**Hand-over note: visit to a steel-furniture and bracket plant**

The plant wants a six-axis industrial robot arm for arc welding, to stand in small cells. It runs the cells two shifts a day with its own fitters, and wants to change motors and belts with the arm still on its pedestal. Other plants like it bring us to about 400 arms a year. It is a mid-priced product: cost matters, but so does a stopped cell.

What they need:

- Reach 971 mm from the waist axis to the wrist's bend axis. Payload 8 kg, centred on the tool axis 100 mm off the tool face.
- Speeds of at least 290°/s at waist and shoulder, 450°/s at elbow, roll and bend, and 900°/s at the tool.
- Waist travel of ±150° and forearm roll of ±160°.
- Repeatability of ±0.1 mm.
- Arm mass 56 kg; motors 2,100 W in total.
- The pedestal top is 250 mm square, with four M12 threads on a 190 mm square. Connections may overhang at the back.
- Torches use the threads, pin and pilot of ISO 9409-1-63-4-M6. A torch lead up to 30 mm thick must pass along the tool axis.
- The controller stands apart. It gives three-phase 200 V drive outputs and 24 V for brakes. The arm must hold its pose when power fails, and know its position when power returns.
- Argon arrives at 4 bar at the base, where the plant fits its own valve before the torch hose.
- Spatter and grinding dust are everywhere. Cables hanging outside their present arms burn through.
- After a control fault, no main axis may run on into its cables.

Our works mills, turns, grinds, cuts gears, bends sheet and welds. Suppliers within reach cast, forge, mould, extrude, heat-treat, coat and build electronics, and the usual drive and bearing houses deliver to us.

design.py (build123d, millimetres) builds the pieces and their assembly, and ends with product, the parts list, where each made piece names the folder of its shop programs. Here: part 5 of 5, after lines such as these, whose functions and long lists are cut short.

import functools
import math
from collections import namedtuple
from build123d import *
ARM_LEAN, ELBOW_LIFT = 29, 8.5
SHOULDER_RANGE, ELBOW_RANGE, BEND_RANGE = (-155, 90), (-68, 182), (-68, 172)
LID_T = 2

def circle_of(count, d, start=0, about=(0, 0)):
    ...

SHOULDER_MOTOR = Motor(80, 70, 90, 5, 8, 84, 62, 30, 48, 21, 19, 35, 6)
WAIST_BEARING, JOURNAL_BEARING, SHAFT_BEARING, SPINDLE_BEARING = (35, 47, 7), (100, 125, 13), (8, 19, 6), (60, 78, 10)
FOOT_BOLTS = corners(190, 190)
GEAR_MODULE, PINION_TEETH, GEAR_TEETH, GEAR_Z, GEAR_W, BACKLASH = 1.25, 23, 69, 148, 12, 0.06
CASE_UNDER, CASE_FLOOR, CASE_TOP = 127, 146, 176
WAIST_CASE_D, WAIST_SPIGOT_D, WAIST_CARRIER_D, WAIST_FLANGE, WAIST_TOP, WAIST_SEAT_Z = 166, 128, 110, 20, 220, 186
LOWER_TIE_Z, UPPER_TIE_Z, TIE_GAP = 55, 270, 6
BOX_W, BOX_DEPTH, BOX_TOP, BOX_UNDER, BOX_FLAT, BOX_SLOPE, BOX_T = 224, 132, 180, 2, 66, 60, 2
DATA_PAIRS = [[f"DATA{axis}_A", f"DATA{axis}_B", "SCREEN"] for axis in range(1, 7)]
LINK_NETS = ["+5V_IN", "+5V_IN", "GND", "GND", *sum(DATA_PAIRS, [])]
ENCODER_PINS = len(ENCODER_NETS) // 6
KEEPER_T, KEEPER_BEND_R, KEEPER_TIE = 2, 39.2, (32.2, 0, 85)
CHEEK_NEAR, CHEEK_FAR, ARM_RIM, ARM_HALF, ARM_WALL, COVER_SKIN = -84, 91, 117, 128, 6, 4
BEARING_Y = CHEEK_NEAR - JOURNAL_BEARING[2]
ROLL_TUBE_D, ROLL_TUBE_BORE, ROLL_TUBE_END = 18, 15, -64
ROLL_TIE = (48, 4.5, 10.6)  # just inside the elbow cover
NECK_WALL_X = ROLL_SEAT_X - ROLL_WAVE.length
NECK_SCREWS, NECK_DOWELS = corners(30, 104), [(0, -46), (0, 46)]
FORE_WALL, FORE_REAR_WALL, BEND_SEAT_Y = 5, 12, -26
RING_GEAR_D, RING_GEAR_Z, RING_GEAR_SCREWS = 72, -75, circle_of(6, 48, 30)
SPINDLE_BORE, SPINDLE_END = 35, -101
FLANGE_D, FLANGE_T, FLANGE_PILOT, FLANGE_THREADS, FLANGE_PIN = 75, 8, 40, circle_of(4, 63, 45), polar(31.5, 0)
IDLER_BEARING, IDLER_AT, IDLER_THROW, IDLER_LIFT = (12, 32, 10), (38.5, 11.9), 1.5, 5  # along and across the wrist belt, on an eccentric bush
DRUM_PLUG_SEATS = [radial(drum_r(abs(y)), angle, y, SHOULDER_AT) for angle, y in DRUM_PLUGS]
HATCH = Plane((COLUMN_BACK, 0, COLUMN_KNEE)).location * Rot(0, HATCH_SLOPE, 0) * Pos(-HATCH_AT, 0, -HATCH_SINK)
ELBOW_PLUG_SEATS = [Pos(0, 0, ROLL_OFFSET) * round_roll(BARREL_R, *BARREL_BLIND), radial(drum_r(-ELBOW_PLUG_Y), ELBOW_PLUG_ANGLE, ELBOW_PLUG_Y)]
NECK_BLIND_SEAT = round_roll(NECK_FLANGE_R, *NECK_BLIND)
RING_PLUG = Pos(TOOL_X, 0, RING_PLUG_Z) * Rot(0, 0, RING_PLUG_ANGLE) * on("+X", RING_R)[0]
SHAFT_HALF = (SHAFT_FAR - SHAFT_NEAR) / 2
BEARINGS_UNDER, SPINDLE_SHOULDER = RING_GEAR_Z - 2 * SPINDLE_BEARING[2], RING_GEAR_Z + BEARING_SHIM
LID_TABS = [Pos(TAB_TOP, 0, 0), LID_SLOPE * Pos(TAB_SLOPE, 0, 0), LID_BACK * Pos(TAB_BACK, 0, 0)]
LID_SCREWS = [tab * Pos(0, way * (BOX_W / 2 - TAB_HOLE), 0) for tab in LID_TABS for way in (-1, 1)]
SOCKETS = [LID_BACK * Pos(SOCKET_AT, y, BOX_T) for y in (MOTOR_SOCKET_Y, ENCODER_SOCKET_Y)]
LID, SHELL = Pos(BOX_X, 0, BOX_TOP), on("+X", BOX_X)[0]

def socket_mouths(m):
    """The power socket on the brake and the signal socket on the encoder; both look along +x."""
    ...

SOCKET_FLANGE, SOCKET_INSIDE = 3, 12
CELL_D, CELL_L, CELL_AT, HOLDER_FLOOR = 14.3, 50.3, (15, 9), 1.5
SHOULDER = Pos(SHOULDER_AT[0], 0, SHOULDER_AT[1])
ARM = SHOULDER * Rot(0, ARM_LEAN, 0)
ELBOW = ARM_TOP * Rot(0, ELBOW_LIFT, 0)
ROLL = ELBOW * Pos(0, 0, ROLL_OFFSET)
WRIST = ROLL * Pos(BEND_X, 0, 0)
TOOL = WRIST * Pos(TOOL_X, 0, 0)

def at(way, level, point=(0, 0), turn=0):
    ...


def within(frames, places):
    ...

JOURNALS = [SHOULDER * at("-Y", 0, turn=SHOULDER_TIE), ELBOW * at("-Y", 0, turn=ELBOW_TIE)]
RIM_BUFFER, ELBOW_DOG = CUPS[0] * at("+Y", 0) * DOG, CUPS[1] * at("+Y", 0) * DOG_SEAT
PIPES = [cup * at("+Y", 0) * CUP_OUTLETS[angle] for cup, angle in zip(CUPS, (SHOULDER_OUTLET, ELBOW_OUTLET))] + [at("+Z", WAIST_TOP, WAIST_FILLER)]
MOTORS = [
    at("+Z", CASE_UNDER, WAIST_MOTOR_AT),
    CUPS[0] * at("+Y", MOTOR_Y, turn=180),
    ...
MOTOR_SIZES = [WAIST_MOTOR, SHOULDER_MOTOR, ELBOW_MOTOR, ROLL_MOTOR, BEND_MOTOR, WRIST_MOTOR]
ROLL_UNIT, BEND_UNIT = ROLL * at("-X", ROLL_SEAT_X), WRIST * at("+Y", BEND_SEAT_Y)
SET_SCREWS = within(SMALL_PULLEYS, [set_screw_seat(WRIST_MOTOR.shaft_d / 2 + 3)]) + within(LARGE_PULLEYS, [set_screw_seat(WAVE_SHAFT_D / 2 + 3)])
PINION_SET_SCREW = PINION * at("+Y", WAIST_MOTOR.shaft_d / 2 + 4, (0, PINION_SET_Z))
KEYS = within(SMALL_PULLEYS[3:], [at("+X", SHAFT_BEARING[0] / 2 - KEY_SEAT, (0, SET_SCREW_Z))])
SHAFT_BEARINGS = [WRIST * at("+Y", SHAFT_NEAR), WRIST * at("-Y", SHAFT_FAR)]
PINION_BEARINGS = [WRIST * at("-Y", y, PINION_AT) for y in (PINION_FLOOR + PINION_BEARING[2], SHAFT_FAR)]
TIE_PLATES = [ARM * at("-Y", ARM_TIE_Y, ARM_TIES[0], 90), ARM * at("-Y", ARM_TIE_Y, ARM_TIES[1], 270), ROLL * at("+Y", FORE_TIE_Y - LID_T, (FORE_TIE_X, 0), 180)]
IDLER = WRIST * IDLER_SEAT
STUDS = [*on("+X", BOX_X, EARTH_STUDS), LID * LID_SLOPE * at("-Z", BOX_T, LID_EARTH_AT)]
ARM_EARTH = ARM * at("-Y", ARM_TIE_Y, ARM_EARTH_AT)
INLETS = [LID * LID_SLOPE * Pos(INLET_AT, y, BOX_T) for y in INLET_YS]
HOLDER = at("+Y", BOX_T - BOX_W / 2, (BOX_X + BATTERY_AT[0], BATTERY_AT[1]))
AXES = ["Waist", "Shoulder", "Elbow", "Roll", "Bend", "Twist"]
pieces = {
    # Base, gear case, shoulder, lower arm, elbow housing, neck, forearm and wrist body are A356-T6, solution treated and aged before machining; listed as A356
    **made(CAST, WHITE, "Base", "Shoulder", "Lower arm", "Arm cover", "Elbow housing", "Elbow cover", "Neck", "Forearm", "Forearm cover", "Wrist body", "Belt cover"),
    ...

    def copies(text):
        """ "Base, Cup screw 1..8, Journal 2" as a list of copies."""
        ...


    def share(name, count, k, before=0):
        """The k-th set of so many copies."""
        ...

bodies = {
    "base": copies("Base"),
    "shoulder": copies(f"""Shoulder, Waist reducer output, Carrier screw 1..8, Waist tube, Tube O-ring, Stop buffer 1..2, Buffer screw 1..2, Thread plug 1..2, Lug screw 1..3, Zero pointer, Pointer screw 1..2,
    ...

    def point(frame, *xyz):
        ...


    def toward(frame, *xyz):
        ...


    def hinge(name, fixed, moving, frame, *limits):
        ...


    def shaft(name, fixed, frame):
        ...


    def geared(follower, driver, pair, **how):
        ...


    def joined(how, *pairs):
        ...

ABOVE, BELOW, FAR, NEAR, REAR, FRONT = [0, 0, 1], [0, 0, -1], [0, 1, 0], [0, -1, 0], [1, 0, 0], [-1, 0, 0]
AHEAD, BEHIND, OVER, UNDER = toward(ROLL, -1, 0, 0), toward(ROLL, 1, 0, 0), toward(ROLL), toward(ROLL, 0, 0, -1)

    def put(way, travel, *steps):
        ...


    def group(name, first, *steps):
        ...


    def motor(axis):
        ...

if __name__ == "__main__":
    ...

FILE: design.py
    def unit(axis):
        return f"{axis} reducer case, {axis} reducer output, {axis} reducer input"

    def rings(name, k=1):
        return f"{name} bearing outer {k}, {name} bearing inner {k}"

    def locked(wheel, k, way):
        key = put(toward(KEYS[k - 4]), 8, f"Pulley key {k - 3}") if 4 <= k <= 6 else []
        return key + put(way, 40, wheel) + put(toward(SET_SCREWS[k - 1]), 14, f"Set screw {k}")

    def wound(name):  # an endless belt is slipped over its pulleys slack, then tensioned at the slots of its motor plate or by its idler
        return {"put": copies(name), "in_place": "wound"}

    def sealed(axis, way, o_ring):
        """A reducer with its O-ring stuck into its groove with grease."""
        return group(f"{axis} reducer", unit(axis), *put(way, 40, o_ring))

    def pivot(axis, k):
        return [sealed(axis, NEAR, f"Carrier O-ring {k}"), *put(FAR, 100, f"@{axis} reducer", share("Carrier screw", 10, k, 8)),
                *put(NEAR, 210, motor(axis), share("Main motor screw", 4, k + 1)),
                *put(FAR, 100, f"Input screw {k}", f"Cap O-ring {k}", f"{axis} reducer cap", share("Cheek screw", 12, k), f"Filler plug {k}", f"Thread plug {k + 3}"),
                group(f"{axis} journal", f"Journal {k}", *put(NEAR, 30, rings("Journal", k))),
                *put(NEAR, 70, f"@{axis} journal", f"Bearing keeper {k}", share("Journal screw", 6, k))]

    def piped(k):
        return put(toward(PIPES[k - 1]), 70, f"Grease pipe {k}", f"Grease plug {k}")

    def plugged(seats, first):
        return [step for k, seat in enumerate(seats, first) for step in put(toward(seat), 20, f"Blind plug {k}")]

    def closed(cover, gasket, fasteners, way, *spacers):
        """A cover gets its spacers and its gasket on the bench, and goes on as one."""
        return [group(f"lined {cover}", cover, *put(way, 20, *spacers), *put([-v for v in way], 20, gasket)), *put(way, 60, f"@lined {cover}", fasteners)]

    def wrist_motor(axis, k):
        return group(f"{axis} motor", f"Wrist motor plate {k}", *put(FAR, 100, motor(axis), share("Small motor screw", 4, k + 1)), *locked(f"Small pulley {k + 1}", k + 1, NEAR))

    order = [
        {"put": copies("Base")},
        group("waist motor", motor("Waist"), *put(ABOVE, 40, "Waist pinion"), *put(toward(PINION_SET_SCREW), 14, "Pinion set screw")),
        group("gear case", "Gear case", *put(ABOVE, 60, "Waist lip seal"), *put(BELOW, 140, "Motor O-ring", "@waist motor", "Main motor screw 1..4")),
        *put(ABOVE, 200, "@gear case", "Deck seal", "Waist stop pin", "Waist buffer"),
        group("waist reducer", unit("Waist"), *put(ABOVE, 20, "Tube O-ring"), *put(BELOW, 50, "Waist O-ring")),
        group("turret", "Shoulder", *put(BELOW, 130, "Waist tube", "@waist reducer", "Carrier screw 1..8", "Centre gear", "Centre gear screw 1..4", rings("Waist")),
              {"put": copies("Upper bracket"), "path": [[-60, 0, 10], [-35, 0, 110], [0, 160, 0]]}, *put(ABOVE, 90, "Bracket screw 1..2")),
        *put(ABOVE, 90, "@turret"),
        *put(BELOW, 200, "Waist case screw 1..10"),
        *put(FAR, 80, "Drain pipe", "Grease plug 4"), *piped(3),
        group("Shoulder cup", "Reducer cup", *put(FAR, 60, "Carrier dowel 1..2", "Input lip seal 1"), *put(toward(RIM_BUFFER), 30, "Rim buffer", "Rim buffer screw")),
        *put(FAR, 200, "@Shoulder cup", "Cup screw 1..8"), *piped(1),
        *plugged(DRUM_PLUG_SEATS, 1),
        group("arm", "Lower arm", *put(FAR, 60, "Stop pin 1..2"), *put(NEAR, 30, "Elbow buffer 1..2")),
        *put(toward(ARM), 200, "@arm"),
        *pivot("Shoulder", 1),
        *put(NEAR, 60, "Stop buffer 1..2", "Buffer screw 1..2", "Thread plug 1..2", "Lug screw 1..3", "Tie plate 1..2", "Tie plate screw 1..4", "Earth screw"),
        group("cup", "Elbow cup", *put(FAR, 60, "Carrier dowel 3..4", "Input lip seal 2"), *put(toward(ELBOW_DOG), 50, "Elbow dog", "Dog screw 1..2")),
        sealed("Roll", BEHIND, "Wave O-ring 1"),
        group("roll motor", "Roll motor plate", *put(BEHIND, 130, motor("Roll"), "Small motor screw 1..4"), *locked("Small pulley 1", 1, AHEAD)),
        group("roll drive", "Roll plate", *put(AHEAD, 60, "@Roll reducer", "Roll case screw 1..12"), *locked("Large pulley 1", 7, BEHIND),
              *put(BEHIND, 130, "Roll belt", "Roll standoff 1..2", "@roll motor", "Standoff screw 1..2")),  # the motor's pulley enters the slack belt by its plain end
        group("elbow", "Elbow housing", *put(NEAR, 40, "Elbow ring", "Feeder boss screw"), *put(FAR, 180, "Thread plug 3", "@cup", "Cup screw 9..16"), *piped(2),
              *plugged(within([ELBOW], ELBOW_PLUG_SEATS), 8), *put(AHEAD, 170, "@roll drive", "Roll plate screw 1..6", "Chin screw 1..2")),
        *put(toward(ARM), 200, "@elbow"),
        *pivot("Elbow", 2),
        group("neck", "Neck", *put(AHEAD, 30, "Roll marker", "Marker screw 1..2", "Neck shield", "Shield screw 1..2", "Neck dowel 1..2"), *put(toward(ROLL * NECK_BLIND_SEAT), 20, "Blind plug 10")),
        *put(AHEAD, 150, "Roll tube", "@neck", "Neck screw 1..8", "Forearm"),
        *[{"put": [f"Forearm screw-{k + 1}"], "path": [toward(ROLL, -27, 0, 0), toward(ROLL, 0, 0, math.copysign(30, z))]} for k, (y, z) in enumerate(NECK_SCREWS)],
        {"put": copies("Tie plate 3"), "path": [toward(ROLL, 0, 6, 0), toward(ROLL, -20, 0, 0), toward(ROLL, 0, 70, 0)]},
        sealed("Bend", NEAR, "Wave O-ring 2"),
        *put(FAR, 100, "Tie plate screw 5..6", "@Bend reducer", "Bend case screw 1..8"),
        *locked("Large pulley 2", 8, NEAR),
        wrist_motor("Bend", 1),
        wrist_motor("Twist", 2),
        *put(NEAR, 120, "@Bend motor", "@Twist motor", "Motor plate screw 1..8"),
        wound("Bend belt"),
        group("pinned spindle", "Spindle", *put(UNDER, 20, "Flange dowel")),
        group("spindle", "Wrist retainer", *put(OVER, 70, "Flange lip seal", "@pinned spindle", rings("Spindle", 1), "Retainer O-ring", rings("Spindle", 2),
                                                "Bearing shim", "Ring shim", "Hypoid ring", "Ring gear screw 1..6")),
        group("pinion", "Hypoid pinion", *put(FAR, 60, "Pinion shim", rings("Pinion", 1), "Pinion spacer 1", "Outer spacer", rings("Pinion", 2))),
        group("wrist", "Wrist body", *put(UNDER, 70, "Top lip seal", "@spindle", "Retainer screw 1..6", "Tool flange", "Flange screw 1..6"), *put(FAR, 50, "@pinion"),
              *put(NEAR, 20, "Sight O-ring", "Gear cover", "Gear cover screw 1..4"), *put(toward(WRIST * RING_PLUG), 20, "Ring plug")),
        *put(FAR, 160, "@wrist", "Wrist screw 1..6", "Cross shaft", rings("Shaft", 2), "Wrist keeper", "Pinion keeper", "Wrist keeper screw 1..7", "Pinion spacer 2"),
        *put(NEAR, 30, rings("Shaft", 1)),
        *locked("Small pulley 4", 4, NEAR), *locked("Small pulley 5", 5, FAR), *locked("Small pulley 6", 6, FAR),
        *put(FAR, 20, "Pinion washer", "Pinion nut"),
        wound("Twist belt"), wound("Wrist belt"),
        *put(FAR, 40, "Idler spacer", rings("Idler"), "Idler bush", "Idler screw"),
        *closed("Belt cover", "Belt gasket", "Belt cover screw 1..3", FAR),
        group("lined plate", "Service plate", *put(NEAR, 20, "Cover spacer 11..14"), *put(FAR, 20, "Service gasket")),
        group("service plate", "Lower bracket", *put(FAR, 20, "Bracket nut 1..4"), *put(NEAR, 20, "@lined plate", "Service screw 1..4")),
        *put(NEAR, 140, "@service plate", "Service screw 5..8", "Rating plate", "Rating screw 1..2", "Zero block", "Zero screw 1..4", "Zero pointer", "Pointer screw 1..2"),
        *put(FRONT, 20, "Front screw 1..4"),
        group("box", "Box shell", *put(FRONT, 20, "Earth stud 1..3"), *put(BELOW, 20, "Board standoff 1..4"),
              *[{"put": [f"Lid nut-{k}"], "path": [toward(p, 0, 0, -5), [0, -p.position.Y, 0], toward(p, 0, 0, 100)]} for k, p in enumerate(LID_SCREWS, 1)]),
        *put(REAR, 150, "@box", "Box screw 1..4"), *put(REAR, 20, "Earth nut 1..3"), *put(NEAR, 20, "Corner plate", "Corner screw"), *put(FAR, 20, "Corner nut"),
        *put(ABOVE, 60, "Encoder board", "Board screw 1..4"),
        *put(FAR, 60, "Cell holder", "Holder nut"), *put(NEAR, 20, "Holder screw"), *put(FAR, 60, "Backup cell"),
        group("jumper", "Jumper tube", *put(NEAR, 30, "Gas elbow 1"), *put(FAR, 30, "Gas elbow 2")),
        group("lid", "Box lid", *[step for k, tab in enumerate(LID_TABS, 1) for step in put(toward(tab), 20, share("Cover spacer", 2, k, 14))],
              *put(FRONT, 20, "Socket nut 1..8"), *put(toward(INLETS[0]), 20, "Earth stud 4"), *put(toward(STUDS[3]), 20, "Earth nut 4", "Box seal"),
              *put(ABOVE, 30, "Blanking cap", "@jumper"), *put(toward(INLETS[0]), 30, "Gas coupling 1..2"), *put(BELOW, 30, "Fitting nut 1..2"),
              *put(toward(INLETS[0], 0, 0, -1), 30, "Fitting nut 3..4"), *put(REAR, 30, "Motor socket", "Encoder socket", "Socket screw 1..8"),
              {"put": copies("Supply hose, Torch hose"), "in_place": "threaded"}),  # bent by hand and pushed into their fittings
        *put(toward(INLETS[0]), 100, "@lid"),
        *put(ABOVE, 70, "Jumper hood"),
        *[step for k, tab in enumerate(LID_TABS) for step in put(toward(tab), 20, share("Lid screw", 2, k + 1))],
        *put(BELOW, 30, "Bottom cover", "Bottom screw 1..4"),
        *closed("Shoulder hatch", "Hatch gasket", "Hatch screw 1..4", toward(HATCH), "Cover spacer 7..10"),
        *closed("Elbow cover", "Elbow gasket", "Elbow cover screw 1..4", BEHIND),
        *closed("Arm cover 1", "Arm gasket 1", "Arm cover screw 1..8", NEAR), *put(NEAR, 60, "Accessory plug 1..7"),
        *closed("Arm cover 2", "Arm gasket 2", "Arm cover screw 9..16", FAR), *put(FAR, 60, "Accessory plug 8..14"),
        *closed("Forearm cover", "Forearm gasket", "Forearm cover screw 1..5", NEAR),
        *closed("Forearm lid", "Lid gasket", "Forearm lid screw 1..6", FAR, "Cover spacer 1..6"),
        *[{"put": [f"Anchor {part}-{k + 1}"], "path": [[0, 0, 40], [0, y, 0]]} for part in ("washer", "bolt") for k, (x, y) in enumerate(FOOT_BOLTS)],
    ]

    # ------------------------------------------------------------ wiring
    # The controller stands in its own cabinet; it fuses each drive and rail, and its stop circuit cuts the drives and the brake rail, so the brakes close.
    # Motor socket: six servo drives, three-phase 200 V (2.4, 5.4, 3.3, 1.3, 1.4 and 1.1 A), each with its earth and its
    #   24 V brake output (0.4 A); six pins an axis lead to that motor's power plug, and pin 37 earths the box and base. Every solder cup has a shrink sleeve.
    # Earth: the box's lid and the lower arm have a lead each; shoulder, elbow and forearm are earthed through their motors' frames.
    # Encoder socket: 5 V, 0.45 A, and one RS-485 pair an axis, through the encoder board to each encoder's plug.
    # Each pair's screen has a pin of its own in every plug; it is joined to the encoder's case, and earthed on the board.
    # The forearm's harness parts from the rest under the elbow cover, and the shoulder motor's lead under the hatch.
    # Backup cell: 3.6 V, 0.3 mA, through the board's diode to the six turn counters.
    PHASES = [("AWG20", 2.4), ("AWG18", 5.4), ("AWG20", 3.3), ("AWG22", 1.3), ("AWG22", 1.4), ("AWG22", 1.1)]
    FLOOR = Location()

    def way(frame, *points):
        return [point(frame, *p) for p in points]

    def hold(frame, place, along, tie=None):
        return {"at": point(frame, *place), "along": toward(frame, *along), **({"tie": copies(tie)[0]} if tie else {})}

    def motor_plugs(k):
        axis, kinds = AXES[k], (("power", "brake", "Micro-Fit 2x3"), ("signal", "encoder", "JST GH 7"))
        return {f"{axis} {end}": {"on": f"{axis} {part}-1", "by": by, "at": point(MOTORS[k], *mouth), "out": toward(MOTORS[k], 1, 0, 0), "row": toward(MOTORS[k]), "keyed": "axis label and length of the branch"}
                for (end, part, by), mouth in zip(kinds, socket_mouths(MOTOR_SIZES[k]))}

    def solder_cups(name, frame, cups):
        pins = {str(k + 1): point(frame, *cup, -SOCKET_INSIDE) for k, cup in enumerate(cups)}
        return {"on": f"{name}-1", "by": "solder", "at": point(frame, 0, 0, -SOCKET_INSIDE), "out": FRONT, "pins": pins}

    def inline(by, body, frame, place, out, mate):
        return {"by": by, "body": body, "at": point(frame, *place), "out": toward(frame, *out), "row": toward(frame, 1, 0, 0), "mates": mate}

    # A wire's start and end are each a plug, and the number of its pins that come before those of this axis.
    def power_wires(k, start, end):
        size, amps = PHASES[k]
        power = [("U", size, "red", amps), ("V", size, "white", amps), ("W", size, "black", amps), ("PE", size, "green-yellow", 0), ("BRAKE", "AWG24", "yellow", 0.4), ("RETURN", "AWG24", "blue", 0.4)]
        return [[net if net == "PE" else f"{net}{k + 1}", *(f"{plug}.{before + pin}" for plug, before in (start, end)), f"{gauge} PTFE flex 600 V {colour}", load]
                for pin, (net, gauge, colour, load) in enumerate(power, 1)]

    def supply_wires(start, end):
        supply = [("+5V", "red", 0.07), ("GND", "black", 0.07), ("BAT", "orange", 0.001), ("GND", "brown", 0.001)]
        return [[net, *(f"{plug}.{before + pin}" for plug, before in (start, end)), f"AWG26 PTFE flex 600 V {colour}", load] for pin, (net, colour, load) in enumerate(supply, 1)]

    def data_pair(k, start, end):
        cores = [[net, str(start[1] + pin), str(end[1] + pin), colour, 0.02] for pin, (net, colour) in enumerate(zip(DATA_PAIRS[k], ("blue", "violet", "screen")), 5)]
        return {"kind": "2x0.08 screened twisted pair robot cable", "d": 2.2, "from": start[0], "to": end[0], "cores": cores}

    def at_board(k):
        return ("main axes", "wrist axes")[k // 3], ENCODER_PINS * (k % 3)

    def at_motor(k, kind):
        return f"{AXES[k]} {kind}", 0

    def arm_end(k, kind):
        return at_motor(k, kind) if k < 4 else (f"wrist {kind}", (k - 4) * (6 if kind == "power" else ENCODER_PINS))

    def wrist_pairs(out, other):
        pairs = (("wrist power", "Micro-Fit 2x6", -16), ("wrist signal", "DF11 14", -32))
        return {name: inline(by, "elbow", ROLL, (62, -2, z), (0, out, 0), f"{other}.{name}") for name, by, z in pairs}

    def shoulder_pair(out, other):
        return {"Shoulder power": inline("Mini-Fit 2x3", "shoulder", FLOOR, (50, 0, 256), (0, out, 0), f"{other}.Shoulder power")}

    def earth_ring(k, out):  # the lug lies on bare metal under the nut, which is drawn seated
        return {"on": f"Earth nut-{k}", "by": "ring M4", "at": point(STUDS[k - 1], 0, 0, BOX_T), "out": out, "row": toward(STUDS[k - 1])}

    harnesses = [
        {
            "name": "Arm",
            "after": "Backup cell-1",
            "ends": {
                "drives": solder_cups("Motor socket", LID * SOCKETS[0], [*circle_of(18, 29), *circle_of(12, 19.5), *circle_of(6, 10), (0, 0)]),
                "earth": earth_ring(1, BELOW),
                "box earth": earth_ring(2, BELOW),
                "arm earth": {"on": "Earth screw-1", "by": "ring M4", "at": point(ARM_EARTH), "out": toward(ARM, 0, 0, -1), "row": NEAR},
                "main axes": {"board": "Encoder board-1", "ref": "J2"},
                "wrist axes": {"board": "Encoder board-1", "ref": "J3"},
                **{name: end for k in range(4) for name, end in motor_plugs(k).items()},
                **shoulder_pair(1, "Shoulder lead"),
                **wrist_pairs(-1, "Wrist"),
            },

            "holds": {
                "base fork": hold(FLOOR, (135, 0, 60), (1, 0, 0)),
                "under waist": hold(FLOOR, (0, 0, LOWER_TIE_Z), ABOVE, "Lower bracket"),
                "over waist": hold(FLOOR, (0, 0, UPPER_TIE_Z), ABOVE, "Upper bracket"),
                "shoulder fork": hold(SHOULDER, (40, -22, -66), (-7, -5, 4)),
                "in shoulder": hold(JOURNALS[0], KEEPER_TIE, ABOVE, "Bearing keeper 1"),
                "arm foot": hold(TIE_PLATES[0], (0, 0, LID_T + 5), REAR, "Tie plate 1"),
                "arm head": hold(TIE_PLATES[1], (0, 0, LID_T + 5), REAR, "Tie plate 2"),
                "in elbow": hold(JOURNALS[1], KEEPER_TIE, ABOVE, "Bearing keeper 2"),
                "elbow fork": hold(ELBOW, (0, -42, 44), (9, 3, 2)),
            },
            "runs": [
                ["drives", 165, [195, -35, 48], "base fork"],
                ["drives", 170, [190, -70, 22], [140, -88, 18], "earth"],
                ["box earth", 130, [134, -66, 44], [165, -32, 50], [155, -6, 58], "base fork"],
                ["arm foot", 74, *way(ARM, (72, -106, 205)), "arm earth"],
                ["main axes", 85, [175, 12, 52], "base fork"],
                ["wrist axes", 100, [178, 26, 56], "base fork"],
                ["base fork", 75, [105, 20, 64], "Waist power"],
                ["base fork", 78, [100, 18, 49], "Waist signal"],
                {"via": ["base fork", 205, [100, -26, 48], [57, -48, 28], [12, -18, 22], "under waist"], "cover": "braid"},
                {"via": ["under waist", 235, [0, 0, CASE_UNDER], [0, 0, WAIST_TOP], "over waist"], "cover": "braid"},
                ["over waist", 70, "shoulder fork"],
                ["over waist", 115, [5, 12, 290], [22, 32, 282], [44, 34, 262], "Shoulder power"],
                ["shoulder fork", 140, *way(MOTORS[1], (52, -14, -92), (38, 8, -108), (30, 22, -124)), "Shoulder signal"],
                ["shoulder fork", 85, *way(SHOULDER, (14, -54, -44)), "in shoulder"],
                {"via": ["in shoulder", 260, *way(ARM, (26, -112, 4), (52, -111, 70), (84, -107, 140)), "arm foot"], "cover": "braid"},
                {"via": ["arm foot", 62, "arm head"], "cover": "braid"},
                {"via": ["arm head", 267, *way(ARM, (80, -107, 280), (38, -111, 355), (-2, -112, 405)), "in elbow"], "cover": "braid"},
                ["in elbow", 63, *way(ELBOW, (-21, -58, 30)), "elbow fork"],
                ["elbow fork", 60, *way(ELBOW, (20, -37, 45), (33, -34, 35)), "Elbow power"],
                ["elbow fork", 60, *way(ELBOW, (18, -43, 42), (27, -54, 29)), "Elbow signal"],
                ["elbow fork", 50, *way(ELBOW, (16, -35, 44), (27, -26, 51)), "Roll power"],
                ["elbow fork", 75, *way(ELBOW, (28, -36, 44), (48, -25, 50)), "Roll signal"],
                ["elbow fork", 98, *way(ROLL, (35, -42, 4), (58, -34, -10)), "wrist power"],
                ["elbow fork", 110, *way(ROLL, (36, -45, 1), (58, -38, -22)), "wrist signal"],
            ],
            "wires": [["PE", "drives.37", "earth.1", "AWG16 green-yellow"], ["PE", "box earth.1", "arm earth.1", "AWG20 PTFE flex 600 V green-yellow"],
                      *[wire for k in range(6) for wire in power_wires(k, ("drives", 6 * k), arm_end(k, "power")) + supply_wires(at_board(k), arm_end(k, "signal"))]],
            "cables": [data_pair(k, at_board(k), arm_end(k, "signal")) for k in range(6)],
        },
        {
            "name": "Shoulder lead",
            "after": "Shoulder brake-1",
            "ends": {"motor": {"on": "Shoulder brake-1", "by": "lead", "at": point(MOTORS[1], *socket_mouths(SHOULDER_MOTOR)[0]), "out": toward(MOTORS[1], 1, 0, 0), "row": toward(MOTORS[1])},
                     **shoulder_pair(-1, "Arm")},
            "runs": [{"via": ["motor", 265, *way(MOTORS[1], (38, 30, -96), (56, 0, -86)), [-20, -46, 290], [30, -42, 262], "Shoulder power"], "cover": "sleeve"}],
            "wires": power_wires(1, ("motor", 0), at_motor(1, "power")),
        },
        {
            "name": "Wrist",
            "after": "Backup cell-1",
            "ends": {**wrist_pairs(1, "Arm"), **motor_plugs(4), **motor_plugs(5)},
            "holds": {
                "behind roll": hold(ROLL, ROLL_TIE, REAR, "Roll motor plate"),
                "in forearm": hold(TIE_PLATES[2], (0, 0, LID_T + 4.5), REAR, "Tie plate 3"),
                "forearm fork": hold(ROLL, (-276, 1.5, -3), (-8, 3, -3)),
            },
            "runs": [
                ["wrist power", 90, *way(ROLL, (68, 30, -10), (76, 22, 7)), "behind roll"],
                ["wrist signal", 105, *way(ROLL, (68, 30, -24), (78, 24, 2)), "behind roll"],
                {"via": ["behind roll", 320, *way(ROLL, (-30, 1, 6), (ROLL_TUBE_END, 0, 2), (NECK_WALL_X, 0, 0)), "in forearm"], "cover": "braid"},
                ["in forearm", 19, "forearm fork"],
                ["forearm fork", 65, *way(ROLL, (-282, 10, -22), (-290, 12, -36)), "Twist power"],
                ["forearm fork", 85, *way(ROLL, (-285, 14, -24), (-297, 27, -37)), "Twist signal"],
                ["forearm fork", 135, *way(ROLL, (-292, 21, -24), (-325, 20, -38), (-358, 18, -38)), "Bend power"],
                ["forearm fork", 143, *way(ROLL, (-292, 23, -20), (-325, 31, -35), (-360, 38, -36)), "Bend signal"],
            ],
            "wires": [wire for k in (4, 5) for wire in power_wires(k, arm_end(k, "power"), at_motor(k, "power")) + supply_wires(arm_end(k, "signal"), at_motor(k, "signal"))],
            "cables": [data_pair(k, arm_end(k, "signal"), at_motor(k, "signal")) for k in (4, 5)],
        },
        {
            "name": "Encoder link",
            "after": "Backup cell-1",
            "ends": {"socket": solder_cups("Encoder socket", LID * SOCKETS[1], circle_of(14, 26) + circle_of(8, 14)), "board": {"board": "Encoder board-1", "ref": "J1"}},
            "runs": [["socket", 160, [212, 58, 52], [182, 80, 72], "board"]],
            "wires": [[net, f"socket.{pin}", f"board.{pin}", f"AWG24 {colour}", 0.25] for pin, (net, colour) in enumerate(zip(LINK_NETS, ("red", "red", "black", "black")), 1)],
            "cables": [data_pair(k, ("socket", 3 * k), ("board", 3 * k)) for k in range(6)],
        },
        {
            "name": "Cell lead",
            "after": "Backup cell-1",
            "ends": {"holder": {"on": "Cell holder-1", "by": "lead", "at": point(HOLDER, -20, CELL_AT[0] + 9, 4), "out": BELOW, "row": REAR}, "board": {"board": "Encoder board-1", "ref": "J4"}},
            "holds": {"wall": {"by": "tape", "on": "Box shell-1", **hold(FLOOR, (151, BOX_T + 1.2 - BOX_W / 2, 95), BELOW)}},
            "runs": [["holder", 26, "wall", 170, [150, -80, 60], [152, -15, 44], "board"]],
            "wires": [["CELL", "holder.1", "board.1", "AWG26 red", 0.001], ["GND", "holder.2", "board.2", "AWG26 black", 0.001]],
        },
        {
            "name": "Lid earth",
            "after": "Backup cell-1",
            "ends": {"box": earth_ring(3, FAR), "lid": earth_ring(4, NEAR)},
            "runs": [["box", 185, [140, -50, 112], [165, -20, 125], [200, -35, 100], [222, -58, 88], "lid"]],
            "wires": [["PE", "box.1", "lid.1", "AWG16 green-yellow"]],
        },
    ]

    product = {
        "name": "Six-axis arc-welding robot arm",
        "yearly": 400,
        "pieces": pieces,
        "bodies": bodies,
        "joins": [
            # Lip seals, clinch parts and m6 dowels bring their own oversize, and are drawn at the size of their holes
            *joined("press", "Waist lip seal, Gear case", "Input lip seal 1, Reducer cup", "Input lip seal 2, Elbow cup", "Top lip seal, Wrist body", "Flange lip seal, Wrist retainer",
                    "Waist bearing inner, Waist reducer input", "Shaft bearing inner 1, Cross shaft", "Shaft bearing inner 2, Cross shaft",
                    "Pinion bearing inner 1, Hypoid pinion", "Pinion bearing inner 2, Hypoid pinion", "Neck dowel 1, Neck", "Neck dowel 2, Neck",
                    "Waist tube, Shoulder", "Flange dowel, Spindle", "Stop pin 1, Lower arm", "Stop pin 2, Lower arm",
                    "Carrier dowel 1, Reducer cup", "Carrier dowel 2, Reducer cup", "Carrier dowel 3, Elbow cup", "Carrier dowel 4, Elbow cup",
                    "Waist buffer, Waist stop pin", "Elbow buffer 1, Stop pin 1", "Elbow buffer 2, Stop pin 2"),
            *[[part, f"{panel}-1", "press"] for panel, parts in (("Box shell", "Lid nut 1..6, Board standoff 1..4, Earth stud 1..3"), ("Box lid", "Socket nut 1..8, Earth stud 4, Cover spacer 15..20"),
                                                                 ("Lower bracket", "Bracket nut 1..4"), ("Forearm lid", "Cover spacer 1..6"), ("Shoulder hatch", "Cover spacer 7..10"),
                                                                 ("Service plate", "Cover spacer 11..14")) for part in copies(parts)],
            # Two bearings and the waist's stop pin are bonded with a retaining compound of medium strength, which a puller or a drift parts.
            *joined("glue", "Elbow ring, Elbow housing", "Waist bearing outer, Gear case", "Shaft bearing outer 1, Bend reducer input", "Waist stop pin, Base", "Box seal, Box lid", "Deck seal, Base"),
            *joined("glue", "Arm gasket 1, Arm cover 1", "Arm gasket 2, Arm cover 2", "Elbow gasket, Elbow cover", "Forearm gasket, Forearm cover", "Belt gasket, Belt cover",
                    "Lid gasket, Forearm lid", "Hatch gasket, Shoulder hatch", "Service gasket, Service plate"),
            *joined("snap", "Backup cell, Cell holder", "Blanking cap, Box lid"),
            # The collet of each push-in fitting grips its tube
            *joined("press", "Supply hose, Gas coupling 1", "Supply hose, Gas elbow 1", "Jumper tube, Gas elbow 1", "Jumper tube, Gas elbow 2", "Torch hose, Gas elbow 2", "Torch hose, Gas coupling 2"),
        ],
        "joints": [
            hinge("waist", "base", "shoulder", at("+Z", CASE_TOP + WAIST_FLANGE), -170, 170),
            hinge("shoulder", "shoulder", "lower arm", SHOULDER * at("+Y", 0), *(end - ARM_LEAN for end in SHOULDER_RANGE)),
            hinge("elbow", "lower arm", "elbow", ELBOW * at("+Y", 0), *(end - ELBOW_LIFT for end in ELBOW_RANGE)),
            hinge("roll", "elbow", "forearm", ROLL_UNIT, -180, 180),
            hinge("bend", "forearm", "wrist", WRIST * at("+Y", 0), *BEND_RANGE),
            hinge("twist", "wrist", "flange", TOOL * at("-Z", RING_GEAR_Z), -200, 200),
            shaft("waist input", "base", at("+Z", GEAR_Z)),
            shaft("waist rotor", "base", MOTORS[0]),
            shaft("shoulder rotor", "shoulder", MOTORS[1]),
            shaft("elbow rotor", "elbow", MOTORS[2]),
            shaft("roll input", "elbow", ROLL_UNIT),
            shaft("roll rotor", "elbow", MOTORS[3]),
            shaft("bend input", "forearm", WRIST * at("-Y", BEND_SEAT_Y)),
            shaft("bend rotor", "forearm", MOTORS[4]),
            shaft("hypoid pinion", "wrist", PINION_BEARINGS[1]),
            shaft("belt idler", "wrist", IDLER * Pos(0, 0, IDLER_LIFT)),
            shaft("cross shaft", "wrist", SHAFT_BEARINGS[1]),
            shaft("twist rotor", "forearm", MOTORS[5]),
        ],
        "couples": [
            geared("waist input", "waist", "Waist reducer input, Waist reducer output", ratio=32, unit=True),
            geared("waist rotor", "waist input", "Waist pinion, Centre gear", ratio=-GEAR_TEETH / PINION_TEETH),
            geared("shoulder rotor", "shoulder", "Shoulder reducer input, Shoulder reducer cap", ratio=-107, unit=True),  # the carrier stands, and the case turns with its cap
            geared("elbow rotor", "elbow", "Elbow reducer input, Elbow reducer output", ratio=70, unit=True),
            geared("roll input", "roll", "Roll reducer input, Roll reducer output", ratio=-50, unit=True),
            geared("roll rotor", "roll input", "Small pulley 1, Large pulley 1", belt="Roll belt-1"),
            geared("bend input", "bend", "Bend reducer input, Bend reducer output", ratio=50, unit=True),
            geared("bend rotor", "bend input", "Small pulley 2, Large pulley 2", belt="Bend belt-1"),
            geared("hypoid pinion", "twist", "Hypoid pinion, Hypoid ring", ratio=30, unit=True),  # a matched pair with no case of its own, its teeth not drawn
            geared("cross shaft", "hypoid pinion", "Small pulley 5, Small pulley 6", belt="Wrist belt-1"),
            geared("belt idler", "cross shaft", "Idler bearing outer, Small pulley 5", belt="Wrist belt-1", crossed=True),  # it runs on the belt's back
            geared("twist rotor", "cross shaft", "Small pulley 3, Small pulley 4", belt="Twist belt-1"),  # the rotor also turns once for each turn of the bend axis
        ],
        # Rated: the motor's torque times the ratio, less a fifth in the main axes and three tenths in the wrist; at most the reducer's rating.
        # Peak: the drive's current limit, at most 3.5 times that and within the reducer's peak.
        "drives": [
            {"joint": axis.lower(), "by": copies(f"{axis} motor stator, {axis} motor rotor"), "rated": rated, "peak": peak, "speed": speed, "brake": True, **more}
            for axis, (rated, peak, speed, more) in zip(AXES, [(95, 330, 326, {}), (245, 550, 326, {}), (98, 230, 510, {}), (22, 50, 518, {}), (21, 44, 518, {}), (6.5, 20, 1040, {"with": "bend"})])
        ],
        "tools": [{"on": "Tool flange-1", "at": point(TOOL, 0, 0, SPINDLE_END - FLANGE_T), "payload_kg": 8}],
        "harnesses": harnesses,
        "order": order,
        "show": [
            {"move": {"waist": -45, "shoulder": -62, "elbow": 3, "roll": -30, "bend": 28, "twist": -110}, "seconds": 1.6},
            {"move": {"waist": 0, "shoulder": -48, "elbow": -22, "roll": 0, "bend": 32, "twist": 0}, "seconds": 1.4, "steady": True},
            {"move": {"waist": 45, "shoulder": -62, "elbow": 3, "roll": 30, "bend": 28, "twist": 110}, "seconds": 1.4, "steady": True},
            {"move": {"waist": 0, "shoulder": 0, "elbow": 0, "roll": 0, "bend": 0, "twist": 0}, "seconds": 1.6},
        ],
        "tolerances": {
            "Journal": {"features": [{"at": [JOURNAL_BEARING[0] / 2, 0, -(CHEEK_NEAR + BEARING_Y) / 2], "size": "js6", "ra": 0.8}]},
            "Cross shaft": {"features": [{"at": [SHAFT_BEARING[0] / 2, 0, way * (SHAFT_HALF - 3)], "size": "js6", "ra": 0.8} for way in (-1, 1)]},
            "Spindle": {"features": [{"at": [SPINDLE_BEARING[0] / 2, 0, BEARINGS_UNDER + SPINDLE_BEARING[2]], "size": "js6", "ra": 0.8}]},
            # Each carrier is screwed to its cup on the bench; its dowel holes are reamed through the cup's, then eased to a slip fit. The two stay a pair.
            "together": [["Reducer cup", "Shoulder reducer output"], ["Elbow cup", "Elbow reducer output"]],
        },
        "stands": False,
        "mounted": copies("Base"),
        "part_of": "arc-welding cell",
        # Shielding gas comes in at one coupling, passes the jumper, where the user's valve goes, and leaves at the other. No water enters the box.
        "spec": {"grams": 56000, "volts": 200, "watts": 2100, "flows": [{"of": "argon", "bar": 4, "in": point(INLETS[0], 0, 0, 14), "out": point(INLETS[1], 0, 0, 14), "bore": 3}]},
    }
